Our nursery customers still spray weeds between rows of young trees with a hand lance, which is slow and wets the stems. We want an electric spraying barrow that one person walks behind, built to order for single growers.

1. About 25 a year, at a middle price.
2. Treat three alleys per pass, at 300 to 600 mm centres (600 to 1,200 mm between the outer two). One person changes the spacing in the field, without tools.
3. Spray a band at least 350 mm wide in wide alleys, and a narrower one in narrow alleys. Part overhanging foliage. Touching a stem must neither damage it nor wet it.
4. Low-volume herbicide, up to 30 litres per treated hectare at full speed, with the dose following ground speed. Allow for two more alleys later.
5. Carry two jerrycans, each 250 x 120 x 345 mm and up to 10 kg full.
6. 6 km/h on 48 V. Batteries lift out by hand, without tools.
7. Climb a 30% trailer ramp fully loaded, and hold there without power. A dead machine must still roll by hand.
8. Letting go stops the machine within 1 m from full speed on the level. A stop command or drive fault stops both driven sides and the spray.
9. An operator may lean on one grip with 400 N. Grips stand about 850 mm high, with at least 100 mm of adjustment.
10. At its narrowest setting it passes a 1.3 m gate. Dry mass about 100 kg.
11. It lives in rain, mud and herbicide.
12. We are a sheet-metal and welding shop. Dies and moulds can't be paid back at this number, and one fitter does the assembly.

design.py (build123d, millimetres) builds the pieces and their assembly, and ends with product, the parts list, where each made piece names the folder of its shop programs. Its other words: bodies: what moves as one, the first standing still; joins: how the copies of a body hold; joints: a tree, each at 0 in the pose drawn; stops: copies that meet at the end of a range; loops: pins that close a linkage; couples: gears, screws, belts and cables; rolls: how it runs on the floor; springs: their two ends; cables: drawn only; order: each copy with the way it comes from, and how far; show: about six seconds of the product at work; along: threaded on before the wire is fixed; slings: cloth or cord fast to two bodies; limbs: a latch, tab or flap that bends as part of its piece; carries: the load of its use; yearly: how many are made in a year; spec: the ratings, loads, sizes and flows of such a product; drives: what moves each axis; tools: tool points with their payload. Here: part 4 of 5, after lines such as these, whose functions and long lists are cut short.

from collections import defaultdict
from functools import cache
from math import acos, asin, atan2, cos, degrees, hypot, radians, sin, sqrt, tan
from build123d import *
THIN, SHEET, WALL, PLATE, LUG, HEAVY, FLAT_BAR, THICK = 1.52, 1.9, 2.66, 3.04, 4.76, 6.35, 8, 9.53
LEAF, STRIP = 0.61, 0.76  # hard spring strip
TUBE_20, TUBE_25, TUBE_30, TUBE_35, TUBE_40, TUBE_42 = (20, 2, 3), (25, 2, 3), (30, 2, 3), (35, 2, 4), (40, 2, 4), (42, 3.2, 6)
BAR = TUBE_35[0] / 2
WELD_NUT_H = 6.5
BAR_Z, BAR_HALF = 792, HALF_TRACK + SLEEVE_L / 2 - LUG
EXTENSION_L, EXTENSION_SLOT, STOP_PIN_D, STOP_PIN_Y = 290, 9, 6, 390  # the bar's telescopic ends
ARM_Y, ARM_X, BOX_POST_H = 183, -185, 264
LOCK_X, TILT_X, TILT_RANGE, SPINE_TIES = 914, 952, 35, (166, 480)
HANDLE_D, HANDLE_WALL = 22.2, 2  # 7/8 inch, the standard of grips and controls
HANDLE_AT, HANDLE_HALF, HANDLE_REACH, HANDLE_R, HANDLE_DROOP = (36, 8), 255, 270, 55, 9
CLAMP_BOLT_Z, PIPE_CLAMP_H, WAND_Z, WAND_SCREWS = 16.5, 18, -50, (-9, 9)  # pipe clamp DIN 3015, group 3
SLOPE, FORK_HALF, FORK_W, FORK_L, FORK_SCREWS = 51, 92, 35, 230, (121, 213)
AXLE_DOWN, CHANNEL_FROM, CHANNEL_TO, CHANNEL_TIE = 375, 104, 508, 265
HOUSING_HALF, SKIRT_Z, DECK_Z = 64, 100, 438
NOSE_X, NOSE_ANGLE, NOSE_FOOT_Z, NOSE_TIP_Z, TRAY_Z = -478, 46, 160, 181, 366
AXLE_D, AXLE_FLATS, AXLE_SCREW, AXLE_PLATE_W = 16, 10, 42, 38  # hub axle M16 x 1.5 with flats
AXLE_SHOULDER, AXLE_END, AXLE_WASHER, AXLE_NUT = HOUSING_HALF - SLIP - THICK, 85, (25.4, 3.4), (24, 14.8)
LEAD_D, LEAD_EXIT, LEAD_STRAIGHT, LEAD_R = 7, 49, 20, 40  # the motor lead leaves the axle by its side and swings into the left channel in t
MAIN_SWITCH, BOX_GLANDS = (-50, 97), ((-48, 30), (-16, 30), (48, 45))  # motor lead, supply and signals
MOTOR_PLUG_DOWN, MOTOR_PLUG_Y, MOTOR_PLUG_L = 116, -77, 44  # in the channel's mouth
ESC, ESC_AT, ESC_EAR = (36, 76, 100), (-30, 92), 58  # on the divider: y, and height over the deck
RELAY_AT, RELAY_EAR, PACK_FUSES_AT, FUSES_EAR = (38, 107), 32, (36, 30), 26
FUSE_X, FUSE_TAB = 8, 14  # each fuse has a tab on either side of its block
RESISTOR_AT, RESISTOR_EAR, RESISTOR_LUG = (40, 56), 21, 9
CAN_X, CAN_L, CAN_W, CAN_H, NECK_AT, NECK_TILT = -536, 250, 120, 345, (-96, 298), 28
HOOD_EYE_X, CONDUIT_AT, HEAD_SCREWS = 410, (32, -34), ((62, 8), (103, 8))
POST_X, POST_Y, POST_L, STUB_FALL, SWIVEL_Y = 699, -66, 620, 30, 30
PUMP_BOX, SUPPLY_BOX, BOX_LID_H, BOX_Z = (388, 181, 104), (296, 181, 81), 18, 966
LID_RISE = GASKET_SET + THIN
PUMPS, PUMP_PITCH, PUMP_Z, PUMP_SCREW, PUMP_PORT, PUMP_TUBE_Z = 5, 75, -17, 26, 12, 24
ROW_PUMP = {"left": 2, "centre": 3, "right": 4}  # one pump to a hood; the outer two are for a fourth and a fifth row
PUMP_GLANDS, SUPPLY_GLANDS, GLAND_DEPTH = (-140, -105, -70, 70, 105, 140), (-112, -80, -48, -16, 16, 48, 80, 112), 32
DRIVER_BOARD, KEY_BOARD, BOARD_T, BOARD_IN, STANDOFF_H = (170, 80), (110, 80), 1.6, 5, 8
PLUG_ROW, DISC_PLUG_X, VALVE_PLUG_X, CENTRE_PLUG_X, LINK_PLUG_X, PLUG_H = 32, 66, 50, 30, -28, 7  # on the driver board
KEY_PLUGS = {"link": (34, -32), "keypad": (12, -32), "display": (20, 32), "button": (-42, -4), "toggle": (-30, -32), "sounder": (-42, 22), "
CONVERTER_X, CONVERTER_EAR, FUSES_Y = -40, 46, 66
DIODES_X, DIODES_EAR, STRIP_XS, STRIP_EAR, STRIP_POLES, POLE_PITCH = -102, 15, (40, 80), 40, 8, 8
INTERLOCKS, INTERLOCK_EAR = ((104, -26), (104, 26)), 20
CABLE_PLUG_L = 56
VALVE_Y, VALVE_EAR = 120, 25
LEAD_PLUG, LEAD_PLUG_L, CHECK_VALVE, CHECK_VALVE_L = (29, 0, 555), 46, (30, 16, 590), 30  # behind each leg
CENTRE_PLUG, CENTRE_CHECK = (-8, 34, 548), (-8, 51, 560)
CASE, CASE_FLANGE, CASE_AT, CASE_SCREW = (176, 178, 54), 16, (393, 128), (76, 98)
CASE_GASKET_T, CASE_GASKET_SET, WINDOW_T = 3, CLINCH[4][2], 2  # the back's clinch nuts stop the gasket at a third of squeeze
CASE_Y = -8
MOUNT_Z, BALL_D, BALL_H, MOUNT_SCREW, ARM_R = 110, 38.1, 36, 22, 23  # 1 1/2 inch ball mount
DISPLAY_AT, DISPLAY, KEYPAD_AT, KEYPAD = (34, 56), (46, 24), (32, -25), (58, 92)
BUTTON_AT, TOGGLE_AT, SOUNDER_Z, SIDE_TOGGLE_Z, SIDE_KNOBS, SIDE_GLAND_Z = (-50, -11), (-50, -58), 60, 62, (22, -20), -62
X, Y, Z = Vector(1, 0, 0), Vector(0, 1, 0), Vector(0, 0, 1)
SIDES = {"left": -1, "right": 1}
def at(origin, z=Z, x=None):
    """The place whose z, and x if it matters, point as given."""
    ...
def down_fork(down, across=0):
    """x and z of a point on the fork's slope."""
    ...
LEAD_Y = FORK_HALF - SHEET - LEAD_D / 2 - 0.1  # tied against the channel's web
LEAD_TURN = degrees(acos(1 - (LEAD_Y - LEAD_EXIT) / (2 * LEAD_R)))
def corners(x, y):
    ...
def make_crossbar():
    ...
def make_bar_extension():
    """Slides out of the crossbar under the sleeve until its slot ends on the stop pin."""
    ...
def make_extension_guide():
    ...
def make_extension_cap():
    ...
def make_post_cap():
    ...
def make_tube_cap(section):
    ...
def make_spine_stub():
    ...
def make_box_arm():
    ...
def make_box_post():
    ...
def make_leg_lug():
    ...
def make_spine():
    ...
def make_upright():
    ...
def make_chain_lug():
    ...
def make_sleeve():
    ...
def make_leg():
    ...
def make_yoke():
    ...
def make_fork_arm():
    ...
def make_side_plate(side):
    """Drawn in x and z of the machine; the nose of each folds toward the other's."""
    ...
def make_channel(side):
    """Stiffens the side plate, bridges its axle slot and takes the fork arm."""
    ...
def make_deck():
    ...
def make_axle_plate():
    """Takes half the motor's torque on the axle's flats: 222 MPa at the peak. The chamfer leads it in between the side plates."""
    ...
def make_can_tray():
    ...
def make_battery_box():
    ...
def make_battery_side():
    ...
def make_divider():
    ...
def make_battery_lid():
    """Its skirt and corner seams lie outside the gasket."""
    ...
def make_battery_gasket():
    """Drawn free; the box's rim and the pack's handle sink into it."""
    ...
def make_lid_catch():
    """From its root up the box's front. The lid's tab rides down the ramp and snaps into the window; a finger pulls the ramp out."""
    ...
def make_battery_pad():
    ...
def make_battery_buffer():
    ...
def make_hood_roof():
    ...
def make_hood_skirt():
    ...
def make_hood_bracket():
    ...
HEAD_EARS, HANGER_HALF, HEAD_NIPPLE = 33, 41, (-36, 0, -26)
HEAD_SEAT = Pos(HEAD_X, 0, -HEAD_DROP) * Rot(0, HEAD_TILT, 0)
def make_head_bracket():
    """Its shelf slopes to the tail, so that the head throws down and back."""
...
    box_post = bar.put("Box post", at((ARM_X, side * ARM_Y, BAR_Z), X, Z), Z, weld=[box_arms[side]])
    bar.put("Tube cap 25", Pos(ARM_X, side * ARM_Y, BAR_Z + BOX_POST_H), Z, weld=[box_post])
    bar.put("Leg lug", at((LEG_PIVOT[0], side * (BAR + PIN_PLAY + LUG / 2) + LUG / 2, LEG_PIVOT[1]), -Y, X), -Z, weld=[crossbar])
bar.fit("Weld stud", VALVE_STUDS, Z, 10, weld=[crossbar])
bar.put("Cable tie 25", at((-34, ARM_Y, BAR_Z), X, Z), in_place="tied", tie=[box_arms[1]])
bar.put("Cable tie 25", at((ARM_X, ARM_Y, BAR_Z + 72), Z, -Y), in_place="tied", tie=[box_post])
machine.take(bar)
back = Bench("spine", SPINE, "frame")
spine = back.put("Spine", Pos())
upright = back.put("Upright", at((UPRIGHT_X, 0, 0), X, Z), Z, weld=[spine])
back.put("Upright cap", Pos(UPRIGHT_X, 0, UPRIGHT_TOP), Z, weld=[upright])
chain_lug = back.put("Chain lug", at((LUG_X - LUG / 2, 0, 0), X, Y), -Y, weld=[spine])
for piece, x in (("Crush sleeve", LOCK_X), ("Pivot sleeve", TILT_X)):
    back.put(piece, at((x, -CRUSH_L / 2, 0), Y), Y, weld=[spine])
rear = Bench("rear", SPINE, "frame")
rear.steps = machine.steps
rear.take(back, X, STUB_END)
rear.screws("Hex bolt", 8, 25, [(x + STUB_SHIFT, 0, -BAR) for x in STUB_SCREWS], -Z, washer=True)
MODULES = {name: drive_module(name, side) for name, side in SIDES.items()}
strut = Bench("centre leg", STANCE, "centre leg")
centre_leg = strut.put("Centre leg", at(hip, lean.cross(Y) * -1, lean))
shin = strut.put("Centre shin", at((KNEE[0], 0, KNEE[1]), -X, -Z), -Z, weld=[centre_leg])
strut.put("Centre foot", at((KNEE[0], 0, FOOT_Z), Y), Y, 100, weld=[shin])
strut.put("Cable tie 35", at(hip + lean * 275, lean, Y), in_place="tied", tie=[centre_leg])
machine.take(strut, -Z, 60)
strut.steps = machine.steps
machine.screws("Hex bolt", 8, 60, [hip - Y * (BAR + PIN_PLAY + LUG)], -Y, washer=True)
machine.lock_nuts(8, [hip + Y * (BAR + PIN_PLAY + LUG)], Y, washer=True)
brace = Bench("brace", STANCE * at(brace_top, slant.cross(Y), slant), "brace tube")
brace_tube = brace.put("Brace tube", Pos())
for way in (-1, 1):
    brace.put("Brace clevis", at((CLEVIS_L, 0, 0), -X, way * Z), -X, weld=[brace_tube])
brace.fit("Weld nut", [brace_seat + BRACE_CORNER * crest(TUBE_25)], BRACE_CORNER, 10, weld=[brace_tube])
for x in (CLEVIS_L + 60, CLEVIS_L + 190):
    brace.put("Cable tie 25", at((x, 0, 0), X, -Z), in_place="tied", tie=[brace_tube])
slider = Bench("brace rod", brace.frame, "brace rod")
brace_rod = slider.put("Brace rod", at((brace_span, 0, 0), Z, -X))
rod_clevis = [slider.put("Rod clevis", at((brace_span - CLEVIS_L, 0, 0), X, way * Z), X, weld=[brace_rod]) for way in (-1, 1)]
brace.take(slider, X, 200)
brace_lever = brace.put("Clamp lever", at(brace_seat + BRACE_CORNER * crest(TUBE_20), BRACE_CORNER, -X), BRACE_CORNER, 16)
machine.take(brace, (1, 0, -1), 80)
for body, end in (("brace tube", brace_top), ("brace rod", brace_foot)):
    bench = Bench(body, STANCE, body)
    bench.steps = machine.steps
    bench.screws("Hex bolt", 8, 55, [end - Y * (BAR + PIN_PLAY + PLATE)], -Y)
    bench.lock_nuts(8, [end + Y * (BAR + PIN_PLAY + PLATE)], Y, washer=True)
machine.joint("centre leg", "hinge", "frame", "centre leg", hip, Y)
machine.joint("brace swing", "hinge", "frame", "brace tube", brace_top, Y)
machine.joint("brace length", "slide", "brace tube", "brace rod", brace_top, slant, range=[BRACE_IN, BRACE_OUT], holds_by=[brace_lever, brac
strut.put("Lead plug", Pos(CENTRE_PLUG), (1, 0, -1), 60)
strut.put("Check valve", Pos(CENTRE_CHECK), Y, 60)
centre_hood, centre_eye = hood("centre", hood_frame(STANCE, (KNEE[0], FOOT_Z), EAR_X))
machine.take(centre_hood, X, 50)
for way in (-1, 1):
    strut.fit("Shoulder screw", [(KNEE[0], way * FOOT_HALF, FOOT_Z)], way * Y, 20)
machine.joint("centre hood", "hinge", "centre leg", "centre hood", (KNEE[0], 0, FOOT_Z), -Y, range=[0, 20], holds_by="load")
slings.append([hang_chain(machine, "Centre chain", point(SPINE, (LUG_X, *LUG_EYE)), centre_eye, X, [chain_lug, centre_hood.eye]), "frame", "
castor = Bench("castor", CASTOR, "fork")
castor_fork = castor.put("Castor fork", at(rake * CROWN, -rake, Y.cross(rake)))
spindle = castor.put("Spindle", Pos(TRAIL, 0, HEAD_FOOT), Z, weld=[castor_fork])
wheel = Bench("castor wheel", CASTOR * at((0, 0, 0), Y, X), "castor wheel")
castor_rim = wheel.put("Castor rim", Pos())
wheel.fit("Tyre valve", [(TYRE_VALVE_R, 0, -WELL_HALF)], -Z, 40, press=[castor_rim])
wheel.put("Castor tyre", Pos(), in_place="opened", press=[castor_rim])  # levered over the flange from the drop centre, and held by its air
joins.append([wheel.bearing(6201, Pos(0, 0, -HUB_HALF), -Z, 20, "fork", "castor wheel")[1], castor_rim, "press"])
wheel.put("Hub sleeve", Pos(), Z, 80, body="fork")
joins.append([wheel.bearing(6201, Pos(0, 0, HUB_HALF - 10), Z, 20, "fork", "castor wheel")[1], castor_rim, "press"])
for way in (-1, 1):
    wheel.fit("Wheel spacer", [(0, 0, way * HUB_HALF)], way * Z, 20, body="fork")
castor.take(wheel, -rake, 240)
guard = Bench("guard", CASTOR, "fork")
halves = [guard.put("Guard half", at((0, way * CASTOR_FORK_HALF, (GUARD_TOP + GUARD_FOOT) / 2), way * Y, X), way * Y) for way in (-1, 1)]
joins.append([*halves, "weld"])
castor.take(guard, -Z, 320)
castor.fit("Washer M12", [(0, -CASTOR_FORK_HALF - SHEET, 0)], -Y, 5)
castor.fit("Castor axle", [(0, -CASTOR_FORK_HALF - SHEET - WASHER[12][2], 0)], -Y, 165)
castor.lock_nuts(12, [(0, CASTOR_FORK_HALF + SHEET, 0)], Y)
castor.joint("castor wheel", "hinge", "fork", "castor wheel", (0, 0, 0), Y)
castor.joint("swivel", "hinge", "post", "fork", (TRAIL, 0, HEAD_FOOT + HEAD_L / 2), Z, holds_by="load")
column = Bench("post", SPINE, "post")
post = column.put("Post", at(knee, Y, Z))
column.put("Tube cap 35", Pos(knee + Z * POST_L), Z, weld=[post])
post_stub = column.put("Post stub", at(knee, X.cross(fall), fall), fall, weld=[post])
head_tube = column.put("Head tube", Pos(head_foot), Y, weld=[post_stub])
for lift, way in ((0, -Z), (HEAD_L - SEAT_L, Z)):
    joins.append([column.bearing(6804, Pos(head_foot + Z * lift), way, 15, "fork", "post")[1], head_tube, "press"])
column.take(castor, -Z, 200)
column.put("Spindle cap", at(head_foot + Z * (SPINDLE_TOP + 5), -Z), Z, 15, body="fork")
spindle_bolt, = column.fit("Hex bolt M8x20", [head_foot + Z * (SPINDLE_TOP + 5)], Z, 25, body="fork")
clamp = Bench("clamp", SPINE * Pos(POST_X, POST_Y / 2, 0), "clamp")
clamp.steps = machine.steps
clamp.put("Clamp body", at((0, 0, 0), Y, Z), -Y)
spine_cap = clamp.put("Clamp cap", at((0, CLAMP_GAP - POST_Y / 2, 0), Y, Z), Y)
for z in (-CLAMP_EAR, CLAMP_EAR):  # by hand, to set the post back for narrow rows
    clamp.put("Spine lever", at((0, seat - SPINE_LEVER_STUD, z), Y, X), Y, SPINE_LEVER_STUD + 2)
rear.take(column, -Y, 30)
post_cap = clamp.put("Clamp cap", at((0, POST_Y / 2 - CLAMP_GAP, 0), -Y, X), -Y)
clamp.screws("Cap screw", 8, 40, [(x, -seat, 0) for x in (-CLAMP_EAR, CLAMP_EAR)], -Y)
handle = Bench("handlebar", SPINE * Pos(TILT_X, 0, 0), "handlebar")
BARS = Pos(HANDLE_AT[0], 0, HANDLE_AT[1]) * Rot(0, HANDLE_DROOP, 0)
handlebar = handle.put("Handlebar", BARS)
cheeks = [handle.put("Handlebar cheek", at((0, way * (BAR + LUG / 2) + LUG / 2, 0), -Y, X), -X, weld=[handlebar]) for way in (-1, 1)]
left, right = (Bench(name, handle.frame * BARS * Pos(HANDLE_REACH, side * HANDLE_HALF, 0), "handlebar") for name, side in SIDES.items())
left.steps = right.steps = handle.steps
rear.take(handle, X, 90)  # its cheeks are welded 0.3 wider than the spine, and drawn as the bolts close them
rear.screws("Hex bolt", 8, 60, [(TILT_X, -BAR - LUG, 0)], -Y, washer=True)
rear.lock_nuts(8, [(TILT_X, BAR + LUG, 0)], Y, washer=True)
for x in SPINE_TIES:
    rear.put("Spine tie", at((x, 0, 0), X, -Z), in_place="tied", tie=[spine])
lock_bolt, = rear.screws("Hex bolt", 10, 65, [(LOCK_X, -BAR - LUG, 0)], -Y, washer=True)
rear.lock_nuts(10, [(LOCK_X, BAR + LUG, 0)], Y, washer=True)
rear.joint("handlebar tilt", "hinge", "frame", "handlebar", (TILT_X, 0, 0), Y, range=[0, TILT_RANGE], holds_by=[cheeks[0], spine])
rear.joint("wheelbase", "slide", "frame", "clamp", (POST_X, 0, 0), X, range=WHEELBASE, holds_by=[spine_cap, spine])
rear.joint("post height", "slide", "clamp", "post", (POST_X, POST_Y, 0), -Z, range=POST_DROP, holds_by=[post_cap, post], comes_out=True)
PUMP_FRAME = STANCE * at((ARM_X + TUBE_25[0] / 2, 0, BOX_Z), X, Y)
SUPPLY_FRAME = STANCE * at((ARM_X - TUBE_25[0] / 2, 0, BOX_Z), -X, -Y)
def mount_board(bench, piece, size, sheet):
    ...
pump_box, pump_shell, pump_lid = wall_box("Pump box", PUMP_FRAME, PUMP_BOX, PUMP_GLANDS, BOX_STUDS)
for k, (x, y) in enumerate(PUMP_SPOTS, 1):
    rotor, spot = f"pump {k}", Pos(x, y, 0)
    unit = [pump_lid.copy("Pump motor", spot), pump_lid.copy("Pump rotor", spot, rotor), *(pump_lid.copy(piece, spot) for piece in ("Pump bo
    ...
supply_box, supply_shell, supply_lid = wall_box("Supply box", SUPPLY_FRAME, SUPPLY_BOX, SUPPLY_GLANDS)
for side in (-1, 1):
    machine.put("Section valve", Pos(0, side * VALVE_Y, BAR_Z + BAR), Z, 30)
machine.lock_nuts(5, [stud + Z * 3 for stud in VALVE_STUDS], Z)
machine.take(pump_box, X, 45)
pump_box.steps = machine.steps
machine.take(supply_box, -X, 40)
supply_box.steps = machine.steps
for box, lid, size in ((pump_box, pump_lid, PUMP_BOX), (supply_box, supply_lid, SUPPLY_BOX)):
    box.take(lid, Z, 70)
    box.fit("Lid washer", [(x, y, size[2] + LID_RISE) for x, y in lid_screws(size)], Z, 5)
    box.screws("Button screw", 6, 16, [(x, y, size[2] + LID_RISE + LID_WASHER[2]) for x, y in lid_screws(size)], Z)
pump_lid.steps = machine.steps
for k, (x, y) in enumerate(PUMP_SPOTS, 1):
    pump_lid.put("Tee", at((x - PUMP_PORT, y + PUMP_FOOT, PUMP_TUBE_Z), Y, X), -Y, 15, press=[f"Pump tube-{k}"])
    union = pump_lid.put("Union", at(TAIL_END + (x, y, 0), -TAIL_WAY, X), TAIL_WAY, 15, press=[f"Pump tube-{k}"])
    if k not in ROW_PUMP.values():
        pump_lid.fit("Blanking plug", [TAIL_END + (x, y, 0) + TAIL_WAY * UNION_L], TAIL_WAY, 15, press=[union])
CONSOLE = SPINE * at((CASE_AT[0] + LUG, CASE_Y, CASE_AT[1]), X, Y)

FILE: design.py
ball = Vector(MOUNT_FOOT + BALL_H, 0, MOUNT_Z)
ball_arm = rear.copy("Ball arm", at(ball, MOUNT_ARM, Y.cross(MOUNT_ARM)))
balls = [rear.copy("Ball base", at((MOUNT_FOOT, 0, MOUNT_Z), X, Z)), rear.copy("Ball base", at((CASE_AT[0], CASE_Y, CASE_AT[1]), -X, Z))]
rear.step([ball_arm, *balls], Z, 100)
joins.extend([ball_arm, base, "clamp"] for base in balls)  # both balls swivel once the knob is eased; they stand as set
knob = at(ball, MOUNT_ARM, Y.cross(MOUNT_ARM)) * at((0, ARM_R, MOUNT_ARM.length / 2), Y, X)
rear.put("Ball knob", knob, Y.cross(MOUNT_ARM).cross(MOUNT_ARM) * -1, 50)
rear.fit("Box spacer", [(MOUNT_FOOT - TUBE_25[1], 0, MOUNT_Z + way * MOUNT_SCREW) for way in (-1, 1)], -X, 30)
rear.screws("Hex bolt", 5, 40, [(MOUNT_FOOT - TUBE_25[0] - TUBE_25[1], 0, MOUNT_Z + way * MOUNT_SCREW) for way in (-1, 1)], -X, washer=True)
rear.lock_nuts(5, [(MOUNT_FOOT + 5, 0, MOUNT_Z + way * MOUNT_SCREW) for way in (-1, 1)], X)
carrier = Bench("controller plate", CONSOLE, "frame")
case_plate = carrier.put("Controller plate", Pos(0, 0, -LUG))
carrier.fit("Stud M5x18", [(0, way * MOUNT_SCREW, 0) for way in (-1, 1)], -Z, 10, press=[case_plate])
rear.take(carrier, X, 30)
rear.lock_nuts(5, [(CASE_AT[0] - 5, CASE_Y, CASE_AT[1] + way * MOUNT_SCREW) for way in (-1, 1)], -X)
lining = Bench("controller back", CONSOLE, "frame")
case_back = lining.put("Controller back", Pos())
lining.clinch(4, [(x, y, THIN) for x, y in corners(*CASE_SCREW)], Z, case_back)
mount_board(lining, "Controller board", KEY_BOARD, case_back)
lining.put("Controller gasket", Pos(0, 0, THIN), Z, 40, glue=[case_back])
console, face = Bench("controller", CONSOLE, "frame"), THIN + CASE_GASKET_SET + CASE[2]
case = console.put("Controller case", Pos(0, 0, face) * Rot(0, 180, 0))
for hand, side in SIDES.items():
    console.put(f"Controller side {hand}", at((side * (CASE[0] - THIN) / 2 + THIN / 2, 0, face), -X, Y), side * X, weld=[case])
window = console.put("Display window", Pos(*DISPLAY_AT, face - THIN - WINDOW_T), -Z, 60, glue=[case])
console.put("Display", Pos(*DISPLAY_AT, face - THIN - WINDOW_T - 7), -Z, 60, glue=[window])
keypad = [console.copy(piece, Pos(*KEYPAD_AT, face)) for piece in ("Keypad", "Keys")]
console.step(keypad, Z, 10)
joins.append([keypad[0], case, "glue"])
console.panel("Lamp button", 16, [(*BUTTON_AT, face)], Z)
console.panel("Toggle switch", 12, [(*TOGGLE_AT, face)], Z)
console.panel("Sounder", 16, [(-CASE[0] / 2, SOUNDER_Z, face - CASE_SIDE)], -X)
console.panel("Toggle switch", 12, [(CASE[0] / 2, SIDE_TOGGLE_Z, face - CASE_SIDE)], X)
console.panel("Capped socket", 12, [(CASE[0] / 2, z, face - CASE_SIDE) for z in SIDE_KNOBS], X)
console.panel("Cable gland", 16, [(CASE[0] / 2, SIDE_GLAND_Z, face - CASE_SIDE)], X)
console.put("Antenna", at((0, CASE[1] / 2, face - CASE_SIDE), Y, Z), Y, glue=[case])
# The case is closed on the bench; its four screws then pass through the plate
console.take(lining, -Z, 40)
console.screws("Button screw", 4, 16, [(x, y, 2 * THIN + CASE_GASKET_SET) for x, y in corners(*CASE_SCREW)], Z, travel=90)
rear.take(console, X, 40)
console.steps = machine.steps
console.lock_nuts(4, [(x, y, -LUG) for x, y in corners(*CASE_SCREW)], -Z)

# The key for the lids' screws hangs plumb on its lanyard
KEY_AT = Vector(*point(SPINE, (46, -24, -27)))
machine.put("Cabinet key", STANCE.inverse() * at(KEY_AT, Z, (2, 1, 0)), (1, -1, 1), 80)

# ---------------------------------------------------------------- cables and hoses
# 48 V, 25 A peak, one rail in each module: pack (30 A fuse, XT90 plug) - contactor - motor controller - motor plug - motor lead (three phases, Hall
#   sensors, thermistor, brake, release switch).
# Precharge in each module: pack - 2 A fuse - main switch, pole 1 - 330 ohm - the contactor's switched stud. It fills controller and converter (1.5 mF)
#   to 97% in 1.8 s, so the contactor closes on 15 A at most; into a short it passes 9 W.
# 48 V key line in each module: 2 A fuse - main switch, pole 2 - the controller's logic, and by the signal cable to the terminal strip.
# Ready line in each module: the controller - signal cable - coil of that side's interlock relay. It is live only with the key line on, the precharge done,
#   the contactor's mirror contact closed whenever its coil is off, the brake's release lever down and no fault in the drive.
#   While the throttle is pressed it also needs a live run line, and each controller waits 0.3 s before it drives off, so neither side runs alone.
# 48 V run line in each module: its key line - a contact of the left interlock relay - a contact of the right one - its own pole of the stop button - signal
#   cable - the contactor's coil, and the controller's gate drivers and brake output (0.25 A). The left run line also switches the converter on.
#   So the stop button, either main switch, a pack that cuts out, a blown pack or key fuse, a faulty drive or a broken key, run or ready line stops both wheels and
#   the spray together. A welded contactor can't keep a wheel driving or its brake off, and it bars the next start. Driving resumes only from a released throttle.
# Brakes: when the throttle springs back, the controllers brake electrically and then let the springs in, which hold 48 N m a wheel: full cans on a slope
#   of 38%; a ramp of 30%, taken cans uphill, asks 39. Motor torque that would lift the castor (braking forward, driving backward) is set to 30 N m a wheel.
# Pushing: with the direction switch at neutral, the throttle only lifts both brakes, to wheel or pivot the machine by hand. Without power, each hub's release
#   lever is lifted through the round hole in the right side plate.
# 48 V, 3 A: each contactor - 5 A fuse in the battery box - supply cable - its own diode, so that neither pack charges the other - converter.
# 24 V, 5 A fuse: converter - terminal strip - link cable - driver board, which switches five pump motors (0.5 A each, 1.5 A at start, started in turn),
#   five disc motors (0.15 A each, three of them fitted) and two valves (0.2 A). It holds each pump to the ground speed by that motor's Hall encoder (5 V, in the motor's cable).
#   Each valve shuts off one can, and only one is open at a time, so the cans can't siphon; the board changes cans by the volume that it has counted.
# 24 V, 1 A fuse, and the serial line: controller cable - controller board with its lamp and sounder; its 5 V feeds keypad, display and satellite receiver.
# The two strips' sixteen poles: 24 V twice, 0 V three times, serial A and B, wand, throttle 5 V and signal, forward, reverse, both key lines, both run lines.
# The cables of modules, handlebar and controller part at keyed plugs.
# Cables of several cores are drawn as one, to one of their terminals, and without the slack for a wider track

HOSE, SHEATH = "#a9d6f7 plastic", "black rubber"


def on(body, frame, *points):
    return [(body, Vector(*point(frame, p))) for p in points]


def cable(d, finish, route):
    spots = [p for _, p in route]
    legs = [(b - a).normalized() for a, b in zip(spots, spots[1:])]
    ways = [legs[0], *((a + b).normalized() for a, b in zip(legs, legs[1:])), legs[-1]]
    cables.append({"d": d, "finish": finish, "through": [[body, list(p), [round(c, 4) for c in way]] for (body, p), way in zip(route, ways)]})


def fixed(*points):
    return on("frame", STANCE, *points)


def along_spine(*points):
    return on("frame", SPINE, *points)


def into_box(frame, x, *inside):
    """Up through the gland at x of a box, and on to the points inside it."""
    foot = -PUMP_BOX[1] / 2
    return on("frame", frame, (x, foot - 45, GLAND_DEPTH), (x, foot - 15, GLAND_DEPTH), (x, foot + 14, GLAND_DEPTH), *inside)


def to_strip(gland, strip, pole):
    x, y = STRIP_XS[strip], POLES[pole]
    return into_box(SUPPLY_FRAME, gland, ((2 * gland + x) / 3, -58, 56), (x - 12, y / 2 - 24, 44), (x, y, 15))


def plugged(d, before, start, way, after):
    """A cable in two lengths, with a plug between them that points that way."""
    start = Vector(start)
    machine.put("Cable plug", at(start, way), -X if way == Z else -Z, 40)
    cable(d, SHEATH, before + fixed(start - way * 15, start))
    cable(d, SHEATH, fixed(start + way * CABLE_PLUG_L, start + way * (CABLE_PLUG_L + 10)) + after)


def into_hood(body, frame, shift, *inside):
    x, y = CONDUIT_AT
    return on(body, frame, (x - 6, y + shift, 85), (x, y + shift, 36), (x, y + shift, -10), *inside)


def feed_hood(body, frame, sleeve, hose, wire):
    """Hose and wire share a corrugated conduit for the last stretch."""
    cable(18.5, SHEATH, sleeve + into_hood(body, frame, 0)[:1] + on(body, frame, (*CONDUIT_AT, 50), (*CONDUIT_AT, 33)))
    beside = lambda shift: [(b, p + Y * shift) for b, p in sleeve]
    cable(6, HOSE, hose + beside(-3) + into_hood(body, frame, -3, (40, -33, -31), (60, -13, -40)) + on(body, frame * HEAD_SEAT, Vector(HEAD_NIPPLE) - X * 20, HEAD_NIPPLE))
    cable(5, SHEATH, wire + beside(3) + into_hood(body, frame, 3, (50, -38, -24), (95, -48, -22), (130, -47, -22)) + on(body, frame * HEAD_SEAT, (-4, -35, 28), (0, -20.5, 28)))


plug_top = STANDOFF_H + BOARD_T + PLUG_H
tee_x, tee_z = ARM_X + TUBE_25[0] / 2 + PUMP_BOX[2] + LID_RISE + PUMP_TUBE_Z, BOX_Z + PUMP_Z + PUMP_FOOT - TEE_DROP
tees = [x - PUMP_PORT for x, _ in PUMP_SPOTS]
PUMP_LID = pump_lid.frame
outlets = {row: on("frame", PUMP_LID, *(TAIL_END + (*PUMP_SPOTS[k - 1], 0) + TAIL_WAY * (UNION_L + run) for run in (0, 15))) for row, k in ROW_PUMP.items()}
valve_z = BAR_Z + BAR + 20
for a, b in zip(tees, tees[1:]):
    cable(8, HOSE, fixed((tee_x, a + TEE_HALF, tee_z), (tee_x, b - TEE_HALF, tee_z)))
for (x, y), plug in zip(PUMP_SPOTS, PUMP_PLUGS):
    cable(4, SHEATH, on("frame", PUMP_FRAME, (*plug, plug_top), (x * 0.4, 28, 29), (x * 0.8, 8, 27), (x, y, PUMP_BOX[2] + LID_RISE - PUMP_MOTOR_L - 1)))

for name, s in SIDES.items():
    frame, cowl = MODULES[name]
    module, row = f"{name} module", f"{name} hood"
    here = lambda *points: on(module, frame, *points)
    slope = lambda down, y: (down_fork(down)[0], y, down_fork(down)[1])
    arc = [(LEAD_R * sin(radians(LEAD_TURN * k / 4)), LEAD_R * (1 - cos(radians(LEAD_TURN * k / 4)))) for k in range(5)]
    swing = [(u, LEAD_EXIT + v) for u, v in arc] + [(2 * arc[-1][0] - u, LEAD_Y - v) for u, v in arc[-2::-1]]
    cable(LEAD_D, SHEATH, here(*(slope(AXLE_DOWN - LEAD_STRAIGHT - u, -y) for u, y in ((-11, LEAD_EXIT), (-4, LEAD_EXIT), *swing)), slope(CHANNEL_TIE + 10, -LEAD_Y), slope(CHANNEL_TIE, -LEAD_Y), slope(CHANNEL_TIE - 8, -LEAD_Y),
                               *(slope(down, MOTOR_PLUG_Y) for down in (FORK_SCREWS[1] + 6, FORK_SCREWS[1] - 10, MOTOR_PLUG_DOWN + 20, MOTOR_PLUG_DOWN))))
    motor_y, motor_z = BOX_GLANDS[0][0], DECK_Z + BOX_GLANDS[0][1]
    cable(LEAD_D, SHEATH, here(*(slope(MOTOR_PLUG_DOWN - MOTOR_PLUG_L - run, MOTOR_PLUG_Y) for run in (0, 5)), (-34, -70, 461), (-39, -55, 471), (-58, motor_y, motor_z + 2), (-76, motor_y, motor_z), (-118, motor_y, motor_z),
                               (-150, motor_y, motor_z + 6), (-173, motor_y, motor_z + 22)))
    live, switched = ((-161, RELAY_AT[0] + way * 11, DECK_Z + RELAY_AT[1]) for way in (-1, 1))
    key_fuse, supply_fuse = ((-194, PACK_FUSES_AT[0] + way * FUSE_X, DECK_Z + PACK_FUSES_AT[1] + FUSE_TAB) for way in (-1, 1))
    key_fused, supply_fused = (Vector(tab) - Z * 2 * FUSE_TAB for tab in (key_fuse, supply_fuse))
    cable(5, "red rubber", here((-227, -24, 614), (-200, -18, 613), (-170, 8, 600), (-148, 23, 570), live))
    cable(5, "red rubber", here(switched, (-142, 42, 535), (-144, 8, 532), (-173, -6, 540)))
    cable(5, SHEATH, here((-227, -33, 614), (-200, -38, 612), (-186, -48, 598), (-184, -52, 581)))
    cable(3, "red rubber", here(live, (-154, 22, 515), (-168, 22, 487), key_fuse))
    cable(3, "red rubber", here(switched, (-152, 58, 520), (-168, 54, 487), supply_fuse))
    cable(3, "red rubber", here(key_fused, (-172, 22, 449), (-150, -8, 449), (-142, -32, 484), (-144, -38, 514), (-128, MAIN_SWITCH[0], DECK_Z + MAIN_SWITCH[1])))
    charge, charged = ((-194, RESISTOR_AT[0] + way * RESISTOR_LUG, DECK_Z + RESISTOR_AT[1]) for way in (-1, 1))
    cable(3, "red rubber", here((-128, MAIN_SWITCH[0] + 4, DECK_Z + MAIN_SWITCH[1]), (-146, -22, 520), (-166, 12, 500), charge))
    cable(3, "red rubber", here(charged, (-168, 48, 502), (-156, 47, 524), switched))
    cable(3, SHEATH, here((-128, MAIN_SWITCH[0], DECK_Z + MAIN_SWITCH[1] - 4), (-150, -50, 524), (-173, -40, 512)))
    cable(4, SHEATH, here((-190, RELAY_AT[0] - 21, DECK_Z + RELAY_AT[1] - 12), (-176, 13, 528), (-166, 2, 522), (-173, -10, 518)))  # coil and mirror contact
    for d, (y, z), lane, gland, drop in ((9, BOX_GLANDS[1], -6, 112, 655), (6, BOX_GLANDS[2], 8, 80, 690)):
        z += DECK_Z
        inside = [supply_fused - Z * 3, (-170, 40, z - 17), (-150, 16, z - 8), (-132, y + 5, z - 2)] if d > 6 else [(-173, -22, z + 8), (-152, -16, z - 1), (-140, 14, z), (-130, y - 6, z)]
        climb = here(*inside, (-112, y, z), (-80, y, z), (-54, y * 0.8, z + 22), (-34, (y + lane) / 2, 535), (-26, lane, 590), (-26, lane, 700), (-29 - lane / 2, lane - s * 30, 755))
        slack = [(-130, 165, drop), (-205, gland + 14, drop / 2 + 372)] if s > 0 else \
            [(-108 + lane, -120, 715), (-118 + lane, -95, 645 + lane), (-120 + lane, -25, 616 + lane), (-124 + lane, 42 - lane, 642), (-132 + lane, 36 - lane, 685), (-165, -30, 702 + lane), (-212, 16 - gland, 720)]
        loop = fixed((-26 - d, s * 400, 786 + lane), (-27 - d, s * 290, 782 + lane), (-60, s * 210, 756 + lane / 2), *slack)
        to_diode = into_box(SUPPLY_FRAME, -s * gland, (-s * 100, -56, 54), (DIODES_X + 30 - s * 24, -30, 56), (DIODES_X - s * 10, -12, 42), (DIODES_X - s * 6.5, -5, 14))
        plugged(d, climb + loop, (ARM_X - TUBE_25[0] / 2 - GLAND_DEPTH, s * gland, 762), Z, to_diode if d > 6 else to_strip(-s * gland, 1, 3 + s))
    outlet = point(Pos(CAN_X, 0, TRAY_Z + THIN) * CAP, (0, -17, 39.5))
    dip = lambda down: point(Pos(CAN_X, 0, TRAY_Z + THIN) * CAP, (0, 0, -down))
    cable(11, HOSE, here(dip(24), dip(150), dip(STRAINER_DOWN - STRAINER_L)))  # 8 inside, pushed over the spigots of elbow and strainer
    cable(8, HOSE, here(outlet, (-615, s * 14, 724), (-575, s * 46, 700), (-568, s * 68, 630), (-610, s * 68, 545), (-663, s * 58, 505), (-672, 0, 495), (-650, -s * 60, 492), (-570, -s * 72, 495), (-500, -s * 78, 480),
                        (-420, -s * 78, 440), (-370, -s * 74, 431), (-240, -s * 73, 432), (-130, -s * 74, 432), (-110, -s * 83, 435), (-92, -s * 85, 454), (-84, -s * 74, 505), (-52, -s * 40, 552), (-30, -s * 28, 630), (-28, -s * 28, 715), (-30, -s * 62, 775), (-28, -s * 115, 806))
          + fixed((-26, s * 330, 822), (-40, s * 230, 826), (-66, s * 172, valve_z), (-58, s * (VALVE_Y + 9), valve_z), (-31, s * VALVE_Y, valve_z)))
    rail_end = tees[0] - TEE_HALF if s < 0 else tees[-1] + TEE_HALF
    cable(8, HOSE, fixed((49, s * VALVE_Y, valve_z), (78, s * (VALVE_Y + 8), valve_z), (90, s * 172, 832), (56, s * 222, 840), (-4, s * 240, 850), (tee_x, rail_end + s * 28, tee_z), (tee_x, rail_end, tee_z)))
    hose = outlets[name] + fixed((64, s * 96, 828), (64, s * 135, 806), (44, s * 205, 808), (27, s * 290, 815), (26, s * 370, 815)) \
        + here((36, -s * 70, 795), (36, -s * 32, 735), (30, CHECK_VALVE[1] - s * 6, 665), Vector(CHECK_VALVE) + Z * CHECK_VALVE_L)
    wire = into_box(PUMP_FRAME, s * 140, (s * 120, -50, 32), (s * 80, -34, 30), (s * DISC_PLUG_X, -PLUG_ROW, plug_top))[::-1] + fixed((-118, s * 142, 812), (-60, s * 150, 762), (0, s * 215, 760), (26, s * 270, 768), (25, s * 335, 787), (24, s * 400, 790)) \
        + here((27, -s * 62, 760), (25, -s * 24, 700), (26, -s * 4, 640), Vector(LEAD_PLUG) + Z * LEAD_PLUG_L)
    cable(6, HOSE, hose)
    cable(5, SHEATH, wire)
    feed_hood(row, cowl, here((38, 0, 510), (35, -38, 440), (24, -68, 370), (44, -58, 300)), here(CHECK_VALVE, Vector(CHECK_VALVE) - Z * 35), here(LEAD_PLUG, Vector(LEAD_PLUG) - Z * 15))
    cable(5, SHEATH, into_box(PUMP_FRAME, s * 105, (s * 92, -56, 30), (s * 60, -40, 30), (s * VALVE_PLUG_X, -PLUG_ROW, plug_top))[::-1] + fixed((-122, s * 104, 812), (-85, s * 100, 815), (-45, s * (VALVE_Y - 27), 836), (-8, s * (VALVE_Y - 19), 840)))

leg = lambda *points: on("centre leg", STANCE, *points)
cable(6, HOSE, outlets["centre"] + fixed((58, 28, 832), (64, 48, 790), (50, 54, 700)) + leg((6, 51, 635), Vector(CENTRE_CHECK) + Z * CHECK_VALVE_L))
cable(5, SHEATH, into_box(PUMP_FRAME, 70, (58, -58, 30), (37, -40, 30), (CENTRE_PLUG_X, -PLUG_ROW, plug_top))[::-1] + fixed((-125, 68, 790), (-60, 58, 735), (-10, 44, 680))
      + leg((-8, 35, 630), Vector(CENTRE_PLUG) + Z * LEAD_PLUG_L))
feed_hood("centre hood", centre_hood.frame, leg((-30, 22, 505), (-64, -8, 445), (-96, -32, 370)), leg(CENTRE_CHECK, (-12, 44, 530)), leg(CENTRE_PLUG, (-12, 32, 532)))
supply = lambda *points: on("frame", SUPPLY_FRAME, *points)
cable(8, SHEATH, to_strip(48, 0, 2)[::-1] + fixed((-215, -52, 795), (-185, -59, 780), (-155, -66, 795)) + into_box(PUMP_FRAME, -70, (-58, -58, 36), (-38, -40, 36), (LINK_PLUG_X, -PLUG_ROW, plug_top + 3)))

fuse = lambda way, end: (FUSE_X * way, FUSES_Y + end * FUSE_TAB, 15)
cable(3, "red rubber", supply((DIODES_X + 6.5, 5, 13), (DIODES_X + 12, 14, 28), (CONVERTER_X - 38, 20, 22)))
for way, pole in ((-1, 6), (1, 7)):
    cable(3, "red rubber", supply((CONVERTER_X + 38, 26, 20), (6 + 4 * way, 36, 22), fuse(way, -1)))
    cable(3, "red rubber", supply(fuse(way, 1), (FUSE_X * way + 4, FUSES_Y + FUSE_TAB + 4, 30), (22 + 4 * way, FUSES_Y, 42), (STRIP_XS[0] - 4, POLES[pole] + 6, 30), (STRIP_XS[0], POLES[pole], 11)))
cable(3, SHEATH, supply((CONVERTER_X + 38, 8, 20), (20, 10, 24), (STRIP_XS[0], POLES[5], 11)))
cable(2, SHEATH, supply((CONVERTER_X + 38, -4, 20), (20, 0, 28), (60, 8, 28), (STRIP_XS[1], POLES[5], 11)))  # remote on
for (x, y), pole in zip(INTERLOCKS, (2, 6)):  # coil and contacts
    cable(4, SHEATH, supply((STRIP_XS[1], POLES[pole], 12), (STRIP_XS[1] + 3, POLES[pole], 34), (x - 12, y, 42), (x - 5, y, 32)))
(x, low), (_, high) = INTERLOCKS
cable(3, SHEATH, supply((x + 5, low + 9, 31), (x + 5, low + 16, 42), (x + 5, high - 16, 42), (x + 5, high - 9, 31)))  # their contacts in series

under = lambda y, *xs: along_spine(*[(x, y, z) for x, z in xs])
bars = lambda *points: on("handlebar", handle.frame * BARS, *points)
home = lambda y, gland: ((8, y, 720), -X, fixed((-95, y * 0.85, 722), (-160, -gland * 1.2, 732), (-216, -gland, 780)) + to_strip(gland, 1, 0 if gland > 0 else 1))
run = ((860, -52), (800, -52), (POST_X, -66), (600, -54), (520, -32), (SPINE_TIES[1], -23), (330, -24))
plugged(10, bars((137, HANDLE_HALF - 6, -25), (95, HANDLE_HALF - 12, -42), (35, HANDLE_HALF - 50, -55), (0, 140, -36), (-18, 70, -28)) + along_spine((945, 46, -44), (905, 32, -56)) + under(9, *run) + along_spine((285, 26, -28), (225, 28, -26), (SPINE_TIES[0], 12, -23), (110, 24, -34), (60, 34, -62)), *home(38, -16))
plugged(10, bars((56, -HANDLE_HALF, WAND_Z), (15, -HANDLE_HALF + 8, -42), (-22, -HANDLE_HALF + 55, -26), (-25, -120, -20), (-32, -65, -26)) + along_spine((930, -40, -44), (895, -24, -54)) + under(-4, *run) + along_spine((285, -25, -28), (225, -28, -26), (SPINE_TIES[0], -12, -23), (120, -24, -38), (76, -42, -58), (44, -44, -70)), *home(-38, 16))
cable(4, SHEATH, bars((139, -HANDLE_HALF - 14, -22), (128, -HANDLE_HALF - 27, -34), (90, -HANDLE_HALF - 28, -36), (62, -HANDLE_HALF - 19, -42)))
lanyard = lid_screws(PUMP_BOX)[2]
cable(2.5, "zinc steel", on("frame", PUMP_FRAME, (*lanyard, PUMP_BOX[2] + LID_RISE + 6)) + fixed((-25, 150, 884), (18, 80, 842)) + along_spine((38, 10, 22), (42, -15, 20), (45, -22, 4)) + [("frame", KEY_AT)])
edge, deep = CASE[0] / 2, face - CASE_SIDE
panel = lambda *points: on("frame", CONSOLE, *points)
plugged(10, panel((*KEY_PLUGS["link"], plug_top + 3), (edge - 28, -58, deep - 2), (edge - 6, SIDE_GLAND_Z, deep), (edge + 28, SIDE_GLAND_Z, deep), (edge + 62, -88, deep - 12))
      + along_spine((370, 160, -15), (270, 165, -32), (140, 150, -26)), (28, 115, 750), -X, fixed((-90, 96, 748), (-160, 62, 750), (-216, 50, 785)) + to_strip(-48, 0, 3))
cable(3, SHEATH, panel((38, CASE[1] / 2 + 10, deep), (edge - 10, CASE[1] / 2 + 10, deep - 4), (edge + 22, 70, deep - 24), (edge + 34, 10, -10), (edge + 44, -26, 8), (edge + 34, SIDE_KNOBS[1], deep - 2), (edge + 15, SIDE_KNOBS[1], deep)))
for plug, spot in {"keypad": (*KEYPAD_AT, face - 1), "display": (*DISPLAY_AT, face - 11), "button": (*BUTTON_AT, face - 23), "toggle": (*TOGGLE_AT, face - 21), "sounder": (19 - edge, SOUNDER_Z, deep),
                   "power": (edge - 21, SIDE_TOGGLE_Z, deep), "sensor": (edge - 17, SIDE_KNOBS[0], deep), "receiver": (edge - 17, SIDE_KNOBS[1], deep)}.items():
    cable(2, SHEATH, panel(spot, (*KEY_PLUGS[plug], plug_top)))


# ---------------------------------------------------------------- parts list


def made(name, material, finish, folder=None, **more):
    pieces[name] = {"folder": folder or name.lower().replace(" ", "_"), "material": material, "finish": finish, **more}


def bought(name, what, finish=None, grams=None, material=None, **more):
    pieces[name] = {"bought": what, **{k: v for k, v in (("finish", finish), ("grams", grams), ("material", material)) if v}, **more}


def thread(d, pitch, start, end, male=False):
    return {"male": male, "d": d, "pitch": pitch, "from": list(start), "to": list(end)}


for name in ("Crossbar", "Tube cap 35", "Tube cap 25", "Spine stub", "Box arm", "Box post", "Leg lug", "Centre leg", "Centre shin", "Centre foot", "Brace tube", "Brace clevis",
             "Post", "Post stub", "Head tube", "Spindle", "Spindle cap", "Castor fork", "Bar extension", "Extension guide", "Extension cap"):
    made(name, S235, GREEN)
for name in ("Spine", "Upright", "Chain lug", "Handlebar", "Handlebar cheek", "Brace rod", "Sleeve", "Leg", "Yoke", "Fork arm", "Crush sleeve", "Pivot sleeve"):
    made(name, S235, RED)
for name in ("Crossbar", "Bar extension", "Spine stub", "Spine", "Sleeve", "Leg", "Yoke", "Post", "Post stub", "Spindle", "Castor fork", "Handlebar"):  # these bear the kerbs and the operator's weight
    pieces[name]["material"] = S355
made("Upright cap", S235, RED, "tube_cap_25")
made("Rod clevis", S235, RED, "brace_clevis")
for name in ("Side plate left", "Side plate right", "Channel left", "Channel right", "Deck", "Can tray", "Battery box", "Battery box side", "Divider", "Battery lid",
             "Hood roof", "Hood skirt", "Hood bracket", "Hood link", "Pivot pad", "Pivot bush", "Wing left", "Wing right", "Wing vane", "Spring clamp", "Head bracket", "Guard half", "Switch plate", "Wheel spacer"):
    made(name, INOX, STEEL)
made("Axle plate", S355, "zinc steel")
for name in ("Wing spring", "Lid catch"):
    made(name, "stainless spring steel 301", STEEL, flexible=True)
for name in ("Clamp cap", "Clamp body", "Box spacer", "Lid spacer"):
    made(name, "aluminium 6061-T6", "aluminium")
for name in ("Pump box", "Pump box end", "Pump box lid", "Supply box", "Supply box end", "Supply box lid"):
    made(name, DC01, GREY)
for name in ("Controller case", "Controller side left", "Controller side right", "Controller back"):
    made(name, ALU_SHEET, LIME)
made("Controller plate", ALU_SHEET, RED)
made("Display window", "acrylic", "clear")
for name in ("Battery pad", "Battery buffer", "Battery lid gasket", "Pump box gasket", "Supply box gasket", "Controller gasket"):
    made(name, "foam", "black rubber")
for name in ("Driver board", "Controller board"):
    made(name, "FR4", "green plastic")

HUB = "geared hub motor 48 V 550 W for 4.00-8, brushless with Hall sensors, a spring-applied brake 8 N m with a detented hand release and its switch, and a planetary reducer 6:1"
bought("Hub axle", HUB, "steel", 250, "alloy steel 42CrMo4", threads=[thread(AXLE_D, 1.5, (0, 0, way * AXLE_SHOULDER), (0, 0, way * AXLE_END), True) for way in (-1, 1)])
for name, finish, grams in (("Hub stator", "steel", 1550), ("Hub winding", "copper", 170), ("Hall board", "green plastic", 10), ("Hub rotor", "blackened steel", 1500), ("Planet gear", "white plastic", 75),
                            ("Planet carrier", "steel", 480), ("Ring gear", "steel", 300), ("Hub shell", "black paint", 2100), ("Hub cover", "black paint", 480), ("Hub seal", "black rubber", 5),
                            ("Brake magnet", "zinc steel", 270), ("Brake plate", "blackened steel", 270), ("Release lever", "blackened steel", 60), ("Release rod", "steel", 11), ("Release seal", "black rubber", 4), ("Lead guard", BLACK, 10),
                            ("Bearing 6003 inner", "steel", 14), ("Bearing 6003 outer", "steel", 25), ("Bearing 6903 inner", "steel", 7), ("Bearing 6903 outer", "steel", 11)):
    bought(name, HUB, finish, grams)
for number in (6804, 6201):
    for ring in ("inner", "outer"):
        bought(f"Bearing {number} {ring}", f"BEARING {number}")
bought("Drive tyre", "tubeless tractor tyre 4.00-8", "black rubber", 2600, "rubber")
bought("Castor tyre", "tubeless trailer tyre 4.00-8", "black rubber", 2100, "rubber")
bought("Tyre valve", "snap-in tyre valve for a hole of 8.3", "black rubber", 6, "rubber")
bought("Castor rim", "steel drop-centre rim 2.50-8 with hub", RED, 1500, S235)
bought("Hub sleeve", "spacer tube 16 x 2 x 56", "zinc steel", 37)
bought("Axle nut", f"ISO4032 M{AXLE_D}x1.5")
bought("Axle washer", f"pair of wedge-locking washers DIN 25201 M{AXLE_D}", "zinc steel", 7)
bought("Stop pin", f"spring pin ISO 8752 {STOP_PIN_D} x {TUBE_35[0]}", STEEL, 5, "stainless spring steel 301")
bought("Glide plug", "ribbed glide plug for square tube 30 x 2", BLACK, 12, "TPU")
bought("Battery pack", "lithium battery pack 48 V 15 Ah with protection board, thermistor, 30 A fuse and keyed XT90 socket", BLACK, 4600)
bought("Motor controller", "reversible brushless motor controller 48 V 25 A with key and enable inputs, precharge and contactor check, programmable ready output, current-limited electric brake and brake output", "aluminium", 450)
bought("Converter", "DC-DC converter 48 V to 24 V 10 A with remote on/off", "aluminium", 380)
bought("Relay", "sealed DC contactor relay 48 V 50 A with mirror contact", BLACK, 135)
bought("Precharge resistor", "aluminium-housed resistor 330 ohm 10 W", "aluminium", 12)
bought("Interlock relay", "flange relay 48 V with two force-guided contacts 6 A", BLACK, 35)
bought("Lead trim", "rubber edge trim for sheet of 2.5 to 3, 100 long", "black rubber", 4, "rubber EPDM")
bought("Lead tie", "cable tie 2.5 x 100", BLACK, 1, "PA6", flexible=True)
bought("Diode module", "dual Schottky diode 100 V 2 x 40 A, SOT-227", BLACK, 30)
bought("Terminal strip", f"barrier terminal strip, {STRIP_POLES} poles, 15 A", BLACK, 45)
bought("Motor plug", "sealed motor plug and socket, 12 poles, keyed, 25 A", BLACK, 20)
bought("Cable plug", "sealed round plug and socket, 9 poles, keyed, 60 V 5 A", BLACK, 24)
bought("Fuse block", "fuse block, 2 blade fuses 58 V", BLACK, 40)
for name in ("Lid hinge leaf", "Lid hinge flap"):
    bought(name, "polyamide hinge 52 x 58 with stop", BLACK, 18)
panel_thread = lambda d: [thread(d, 1.5, (0, 0, 0), (0, 0, -PANEL_THREAD), True)]
for name, what, d, finish, grams in (("Cable gland", "cable gland M16 x 1.5", 16, BLACK, 7), ("Conduit gland", "conduit fitting M20 x 1.5", 20, BLACK, 12), ("Main switch", "latching mushroom push button, two poles, 60 V 3 A", 16, "#12503a plastic", 25),
                                     ("Lamp button", "lit push button 24 V", 16, "#12805a plastic", 10), ("Sounder", "panel sounder 24 V", 16, BLACK, 14), ("Toggle switch", "booted toggle switch 24 V 3 A", 12, BLACK, 15),
                                     ("Capped socket", "sensor socket M12 with cap", 12, BLACK, 10), ("Blanking screw", "blanking screw M16 x 1.5 with seal", 16, BLACK, 4)):
    bought(name, what, finish, grams, threads=panel_thread(d))
PANEL_NUTS, PANEL_NUT_H = {12: 15, 16: 20, 20: 24}, 4
for d in PANEL_NUTS:
    bought(f"Panel nut M{d}", f"lock nut M{d} x 1.5", BLACK, 2, threads=[thread(d, 1.5, (0, 0, 0), (0, 0, PANEL_NUT_H))])
bought("Strainer", "weighted suction strainer for hose 8", STEEL, 35)
bought("Can", f"jerrycan {CAN_L} x {CAN_W} x {CAN_H}", "#eef1fa plastic", 520, "HDPE", threads=[thread(40, 4, point(CAP, (0, 0, 8)), point(CAP, (0, 0, 24)), True)])
bought("Can cap", "vented can cap DIN 45", "#1c5fe0 plastic", 18, "HDPE", threads=[thread(40, 4, (0, 0, 8), (0, 0, 24))])
bought("Suction elbow", "push-in elbow with suction spigot 8", "#d8dadc plastic", 12)
bought("Strap", "lashing strap 25 with cam buckle", "#ff7a2a plastic", 45, "fabric", flexible=True)
bought("Strap buckle", pieces["Strap"]["bought"], "zinc steel", 40)
bought("Strap anchor", "lashing ring on plate 25", STEEL, 22)
PUMP = "peristaltic pump 250 mL/min with gear motor 24 V 12 W and Hall encoder"
bought("Pump body", PUMP, BLACK, 70, threads=[thread(4, 0.7, (0, way * PUMP_SCREW, 0), (0, way * PUMP_SCREW, 10)) for way in (-1, 1)])
bought("Pump motor", PUMP, "zinc steel", 240)
bought("Pump rotor", PUMP, "#c9cbc4 plastic", 18)
bought("Pump tube", PUMP, "#e9e2c4 plastic", 4, "silicone", tube=6)
bought("Pump cover", PUMP, "clear", 20, "PC")
bought("Tee", "push-in tee 8 with barb", "#3fa4f5 plastic", 9)
bought("Union", "push-in union 6 with barb", "#3fa4f5 plastic", 5)
bought("Blanking plug", "push-in blanking plug 6", "#3fa4f5 plastic", 1)
bought("Check valve", "push-in anti-drip check valve 6", BLACK, 6)
bought("Lead plug", "sealed two-pole plug and socket, keyed, 13 A", "#a9adb0 plastic", 12)
bought("Section valve", "solenoid valve 24 V 5 W on a foot, normally closed", BLACK, 160)
HEAD = "segment spinning-disc spray head with motor 24 V 3 W and a fan of 84 degrees"
bought("Head body", HEAD, "#2a2d30 plastic", 60, threads=[thread(4, 0.7, (0, way * HEAD_EARS, 0), (0, way * HEAD_EARS, 9)) for way in (-1, 1)])
bought("Head motor", HEAD, "zinc steel", 55)
bought("Atomiser disc", HEAD, "white plastic", 4)
for hand in SIDES:
    for part in ("leaf", "flap"):
        bought(f"Hinge {part} {hand}", f"stainless butt hinge 64, {hand}", STEEL, 20, INOX)
bought("Eye bolt", "eye bolt DIN 580 M8", "zinc steel", 45, threads=[thread(8, 1.25, (0, 0, 0), (0, 0, -13), True)])
for name in CHAIN_SEAT:
    bought(name, f"long-link chain 3 x {CHAIN_SPAN[name]:.0f} with two quick links", "zinc steel", 115)
bought("Clamp lever", "adjustable clamp lever M8 x 20", "black paint", 85, threads=[thread(8, 1.25, (0, 0, 0), (0, 0, LEVER_STUD), True)])
bought("Spine lever", f"adjustable clamp lever M8 x {SPINE_LEVER_STUD}", "black paint", 93, threads=[thread(8, 1.25, (0, 0, 0), (0, 0, SPINE_LEVER_STUD), True)])
bought("Wing knob", "hand knob 24 with stainless stud M5 x 10", BLACK, 9, threads=[thread(5, 0.8, (0, 0, 0), (0, 0, -10), True)])
bought("Grip", "handlebar grip 22 x 120", "#33383d rubber", 60, "rubber")
grub = [thread(4, 0.7, (0, 0, -20), (0, 0, -HANDLE_D / 2))]
bought("Throttle", "spring-return thumb throttle with battery gauge 48 V", BLACK, 55, threads=grub)
bought("Throttle display", pieces["Throttle"]["bought"], "#c8ccd2 plastic", 35)
for name, finish, grams in (("Direction switch", BLACK, 45), ("Switch cover", "#c8ccd2 plastic", 8), ("Switch button", "#f02a30 plastic", 2)):
    bought(name, "handlebar switch for forward, neutral and reverse, with a two-pole stop button 48 V", finish, grams)
pieces["Direction switch"]["threads"] = grub
bought("Set screw", "ISO4026 M4x8", STEEL)
bought("Weld stud", "weld stud ISO 13918 M5 x 12", "zinc steel", 2, S235, threads=[thread(5, 0.8, (0, 0, 1), (0, 0, 12), True)])
bought("Castor axle", "hexagon bolt ISO 4014 M12 x 160 with plain shank", STEEL, 155, INOX, threads=[thread(12, 1.75, (0, 0, -124), (0, 0, -160), True)])
bought("Spine tie", "cable tie 4.8 x 250", BLACK, 1, "PA6", flexible=True)
bought("Stud", f"STUD M6x{STUD_L}", STEEL)
bought("Pipe clamp", "pipe clamp half DIN 3015, 22", BLACK, 15, "PP")
WAND = "limit switch with spring wand 24 V 3 A"
bought("Wand switch", WAND, BLACK, 95, threads=[thread(4, 0.7, (x, -PIPE_CLAMP_H, WAND_Z), (x, 10 - PIPE_CLAMP_H, WAND_Z)) for x in WAND_SCREWS])
bought("Wand tip", WAND, "#f7d63a plastic", 2)
for name, grams in (("Ball base", 115), ("Ball arm", 290)):
    bought(name, "ball mount, 1 1/2 inch, with socket arm, for 1.8 kg", BLACK, grams)
pieces["Ball arm"]["threads"] = [thread(8, 1.25, (0, -1, MOUNT_ARM.length / 2), (0, 3 - ARM_R, MOUNT_ARM.length / 2))]
bought("Ball knob", f"wing screw M8 x {KNOB_SCREW_L}", BLACK, 35, threads=[thread(8, 1.25, (0, 0, 0), (0, 0, -KNOB_SCREW_L), True)])
bought("Keypad", "self-adhesive keypad 3 x 4", "#23262b plastic", 20)
bought("Keys", pieces["Keypad"]["bought"], "#d5d9e0 plastic", 8)
bought("Display", "LCD module 8 x 2, 5 V", "#b9bec4 plastic", 22)
bought("Antenna", "satellite receiver 5 V with adhesive foot", "#2f3338 plastic", 75)
bought("Cabinet key", "hex key 4 with ring bow, on a lanyard", "zinc steel", 28)
for side in (25, 35, 40):
    bought(f"Cable tie {side}", "cable tie 4.8 x 200", BLACK, 1, "PA6", flexible=True)
weld_thread = [thread(8, 1.25, (0, 0, 0), (0, 0, WELD_NUT_H))]
bought("Weld nut", "weld nut DIN 929 M8", RED, 5, S235, threads=weld_thread)
bought("Weld nut stainless", "weld nut DIN 929 M8 A2", STEEL, 5, INOX, threads=weld_thread)
bought("Shoulder screw", "shoulder screw DIN 923 M6 x 4", STEEL, 7, threads=[thread(6, 1, (0, 0, 0), (0, 0, -9), True)])
bought("Lid washer", "large washer ISO 7093 M6", STEEL, 3, INOX)
bought("Dome nut", "DIN1587 M6", STEEL)
bought("Rivet", "RIVET 4x3", STEEL)  # blind rivets, drawn solid
bought("Spring rivet", f"RIVET 4x{3 + LEAF + SHEET:.1f}", STEEL)
bought("Standoff", f"STANDOFF M3x{STANDOFF_H}")
STANDARDS = {"Button screw": "ISO7380", "Hex bolt": "ISO4017", "Cap screw": "ISO4762", "Lock nut": "ISO10511", "Washer": "ISO7089", "Clinch nut": "CLINCH", "Stud": "STUD"}
for name in places:
    kind, _, size = name.rpartition(" ")
    if kind in STANDARDS:
        bought(name, f"{STANDARDS[kind]} {size}", STEEL)
for name in ("Clinch nut M4", "Clinch nut M5", "Clinch nut M6", "Stud M4x10", "Stud M5x12"):  # the hardened kind that is made for sheet of 304
    pieces[name]["material"] = "hardened stainless steel A286"

if __name__ == "__main__":
    assembly = Compound(children=[
        *[place * make_crossbar() for place in places["Crossbar"]],  # Crossbar
        *[place * make_bar_extension() for place in places["Bar extension"]],  # Bar extension
        *[place * make_extension_guide() for place in places["Extension guide"]],  # Extension guide
        *[place * make_extension_cap() for place in places["Extension cap"]],  # Extension cap
        *[place * make_glide_plug() for place in places["Glide plug"]],  # Glide plug
        *[place * make_stop_pin() for place in places["Stop pin"]],  # Stop pin
        *[place * make_post_cap() for place in places["Tube cap 35"]],  # Tube cap 35
        *[place * make_spine_stub() for place in places["Spine stub"]],  # Spine stub
        *[place * make_box_arm() for place in places["Box arm"]],  # Box arm
        *[place * make_box_post() for place in places["Box post"]],  # Box post
        *[place * make_tube_cap(TUBE_25) for place in places["Tube cap 25"]],  # Tube cap 25
        *[place * make_leg_lug() for place in places["Leg lug"]],  # Leg lug
        *[place * make_stud(5, 12) for place in places["Weld stud"]],  # Weld stud
        *[place * make_spine() for place in places["Spine"]],  # Spine
        *[place * make_upright() for place in places["Upright"]],  # Upright
        *[place * make_tube_cap(TUBE_25) for place in places["Upright cap"]],  # Upright cap
        *[place * make_chain_lug() for place in places["Chain lug"]],  # Chain lug
        *[place * make_washer(8) for place in places["Washer M8"]],  # Washer M8
        *[place * make_hex_bolt(8, 25) for place in places["Hex bolt M8x25"]],  # Hex bolt M8x25
        *[place * make_deck() for place in places["Deck"]],  # Deck
        *[place * make_clinch_nut(6) for place in places["Clinch nut M6"]],  # Clinch nut M6
        *[place * make_side_plate(-1) for place in places["Side plate left"]],  # Side plate left
        *[place * make_channel(-1) for place in places["Channel left"]],  # Channel left
        *[place * make_nut(8, 14, WELD_NUT_H) for place in places["Weld nut stainless"]],  # Weld nut stainless
        *[place * make_side_plate(1) for place in places["Side plate right"]],  # Side plate right
        *[place * make_channel(1) for place in places["Channel right"]],  # Channel right
        *[place * make_hub_axle() for place in places["Hub axle"]],  # Hub axle
        *[place * make_hub_stator() for place in places["Hub stator"]],  # Hub stator
        *[place * make_hub_winding() for place in places["Hub winding"]],  # Hub winding
        *[place * make_hall_board() for place in places["Hall board"]],  # Hall board
        *[place * make_brake_magnet() for place in places["Brake magnet"]],  # Brake magnet
        *[place * make_brake_plate() for place in places["Brake plate"]],  # Brake plate
        *[place * make_hub_carrier() for place in places["Planet carrier"]],  # Planet carrier
        *[place * make_hub_rotor() for place in places["Hub rotor"]],  # Hub rotor
        *[place * make_hub_ring_gear() for place in places["Ring gear"]],  # Ring gear
        *[place * make_hub_shell() for place in places["Hub shell"]],  # Hub shell
        *[place * make_hub_cover() for place in places["Hub cover"]],  # Hub cover
        *[place * make_hub_seal(-1) for place in places["Hub seal"]],  # Hub seal
        *[place * make_hub_seal(1) for place in places["Release seal"]],  # Release seal
        *[place * make_release_lever() for place in places["Release lever"]],  # Release lever
        *[place * make_release_rod() for place in places["Release rod"]],  # Release rod
        *[place * make_lead_guard() for place in places["Lead guard"]],  # Lead guard
        *[place * make_lead_trim() for place in places["Lead trim"]],  # Lead trim
        *[place * make_lead_tie() for place in places["Lead tie"]],  # Lead tie
        *[place * make_bearing_ring(6003, False) for place in places["Bearing 6003 inner"]],  # Bearing 6003 inner
        *[place * make_bearing_ring(6003, True) for place in places["Bearing 6003 outer"]],  # Bearing 6003 outer
        *[place * make_bearing_ring(6903, False) for place in places["Bearing 6903 inner"]],  # Bearing 6903 inner
        *[place * make_bearing_ring(6903, True) for place in places["Bearing 6903 outer"]],  # Bearing 6903 outer
        *[place * make_hub_planet() for place in places["Planet gear"]],  # Planet gear
        *[place * make_drive_tyre() for place in places["Drive tyre"]],  # Drive tyre
        *[place * make_tyre_valve() for place in places["Tyre valve"]],  # Tyre valve
        *[place * make_axle_plate() for place in places["Axle plate"]],  # Axle plate
        *[place * make_axle_washer() for place in places["Axle washer"]],  # Axle washer
        *[place * make_nut(AXLE_D, *AXLE_NUT) for place in places["Axle nut"]],  # Axle nut
        *[place * make_button_screw(6, 10) for place in places["Button screw M6x10"]],  # Button screw M6x10
        *[place * make_can_tray() for place in places["Can tray"]],  # Can tray
        *[place * make_clinch_nut(5) for place in places["Clinch nut M5"]],  # Clinch nut M5
        *[place * make_strap_anchor() for place in places["Strap anchor"]],  # Strap anchor
        *[place * make_stud(5, 12) for place in places["Stud M5x12"]],  # Stud M5x12
        *[place * make_rivet(3) for place in places["Rivet"]],  # Rivet

        *[place * make_button_screw(5, 8) for place in places["Button screw M5x8"]],  # Button screw M5x8
        *[place * make_battery_box() for place in places["Battery box"]],  # Battery box
        *[place * make_stud(4, 10) for place in places["Stud M4x10"]],  # Stud M4x10
        *[place * make_lock_nut(4) for place in places["Lock nut M4"]],  # Lock nut M4
        *[place * make_battery_side() for place in places["Battery box side"]],  # Battery box side
        *[place * make_panel_unit(16, MUSHROOM, 22) for place in places["Main switch"]],  # Main switch
        *[place * make_nut(16, PANEL_NUTS[16], PANEL_NUT_H) for place in places["Panel nut M16"]],  # Panel nut M16
        *[place * make_panel_unit(16, GLAND, bore=11, flats=19) for place in places["Cable gland"]],  # Cable gland
        *[place * make_divider() for place in places["Divider"]],  # Divider
        *[place * make_clinch_nut(4) for place in places["Clinch nut M4"]],  # Clinch nut M4
        *[place * make_finned_case(ESC, ESC_EAR) for place in places["Motor controller"]],  # Motor controller
        *[place * make_button_screw(4, 6) for place in places["Button screw M4x6"]],  # Button screw M4x6
        *[place * make_battery_lid() for place in places["Battery lid"]],  # Battery lid
        *[place * make_battery_gasket() for place in places["Battery lid gasket"]],  # Battery lid gasket
        *[place * make_lid_catch() for place in places["Lid catch"]],  # Lid catch
        *[place * make_battery_buffer() for place in places["Battery buffer"]],  # Battery buffer
        *[place * make_battery_pad() for place in places["Battery pad"]],  # Battery pad
        *[place * make_battery_pack() for place in places["Battery pack"]],  # Battery pack
        *[place * make_lid_hinge(False) for place in places["Lid hinge leaf"]],  # Lid hinge leaf
        *[place * make_lid_hinge(True) for place in places["Lid hinge flap"]],  # Lid hinge flap
        *[place * make_button_screw(5, 10) for place in places["Button screw M5x10"]],  # Button screw M5x10
        *[place * make_leg() for place in places["Leg"]],  # Leg
        *[place * make_yoke() for place in places["Yoke"]],  # Yoke
        *[place * make_sleeve() for place in places["Sleeve"]],  # Sleeve
        *[place * make_fork_arm() for place in places["Fork arm"]],  # Fork arm
        *[place * make_nut(8, 14, WELD_NUT_H) for place in places["Weld nut"]],  # Weld nut
        *[place * make_eye_bolt() for place in places["Eye bolt"]],  # Eye bolt
        *[place * make_cable_tie(TUBE_40[0], TUBE_40[2]) for place in places["Cable tie 40"]],  # Cable tie 40
        *[place * make_button_screw(8, 16) for place in places["Button screw M8x16"]],  # Button screw M8x16
        *[place * make_clamp_lever() for place in places["Clamp lever"]],  # Clamp lever
        *[place * make_clamp_lever(SPINE_LEVER_STUD) for place in places["Spine lever"]],  # Spine lever
        *[place * make_wing_knob() for place in places["Wing knob"]],  # Wing knob
        *[place * make_hood_roof() for place in places["Hood roof"]],  # Hood roof
        *[place * make_hood_skirt() for place in places["Hood skirt"]],  # Hood skirt
        *[place * make_hood_bracket() for place in places["Hood bracket"]],  # Hood bracket
        *[place * make_head_bracket() for place in places["Head bracket"]],  # Head bracket
        *[place * make_head_body() for place in places["Head body"]],  # Head body
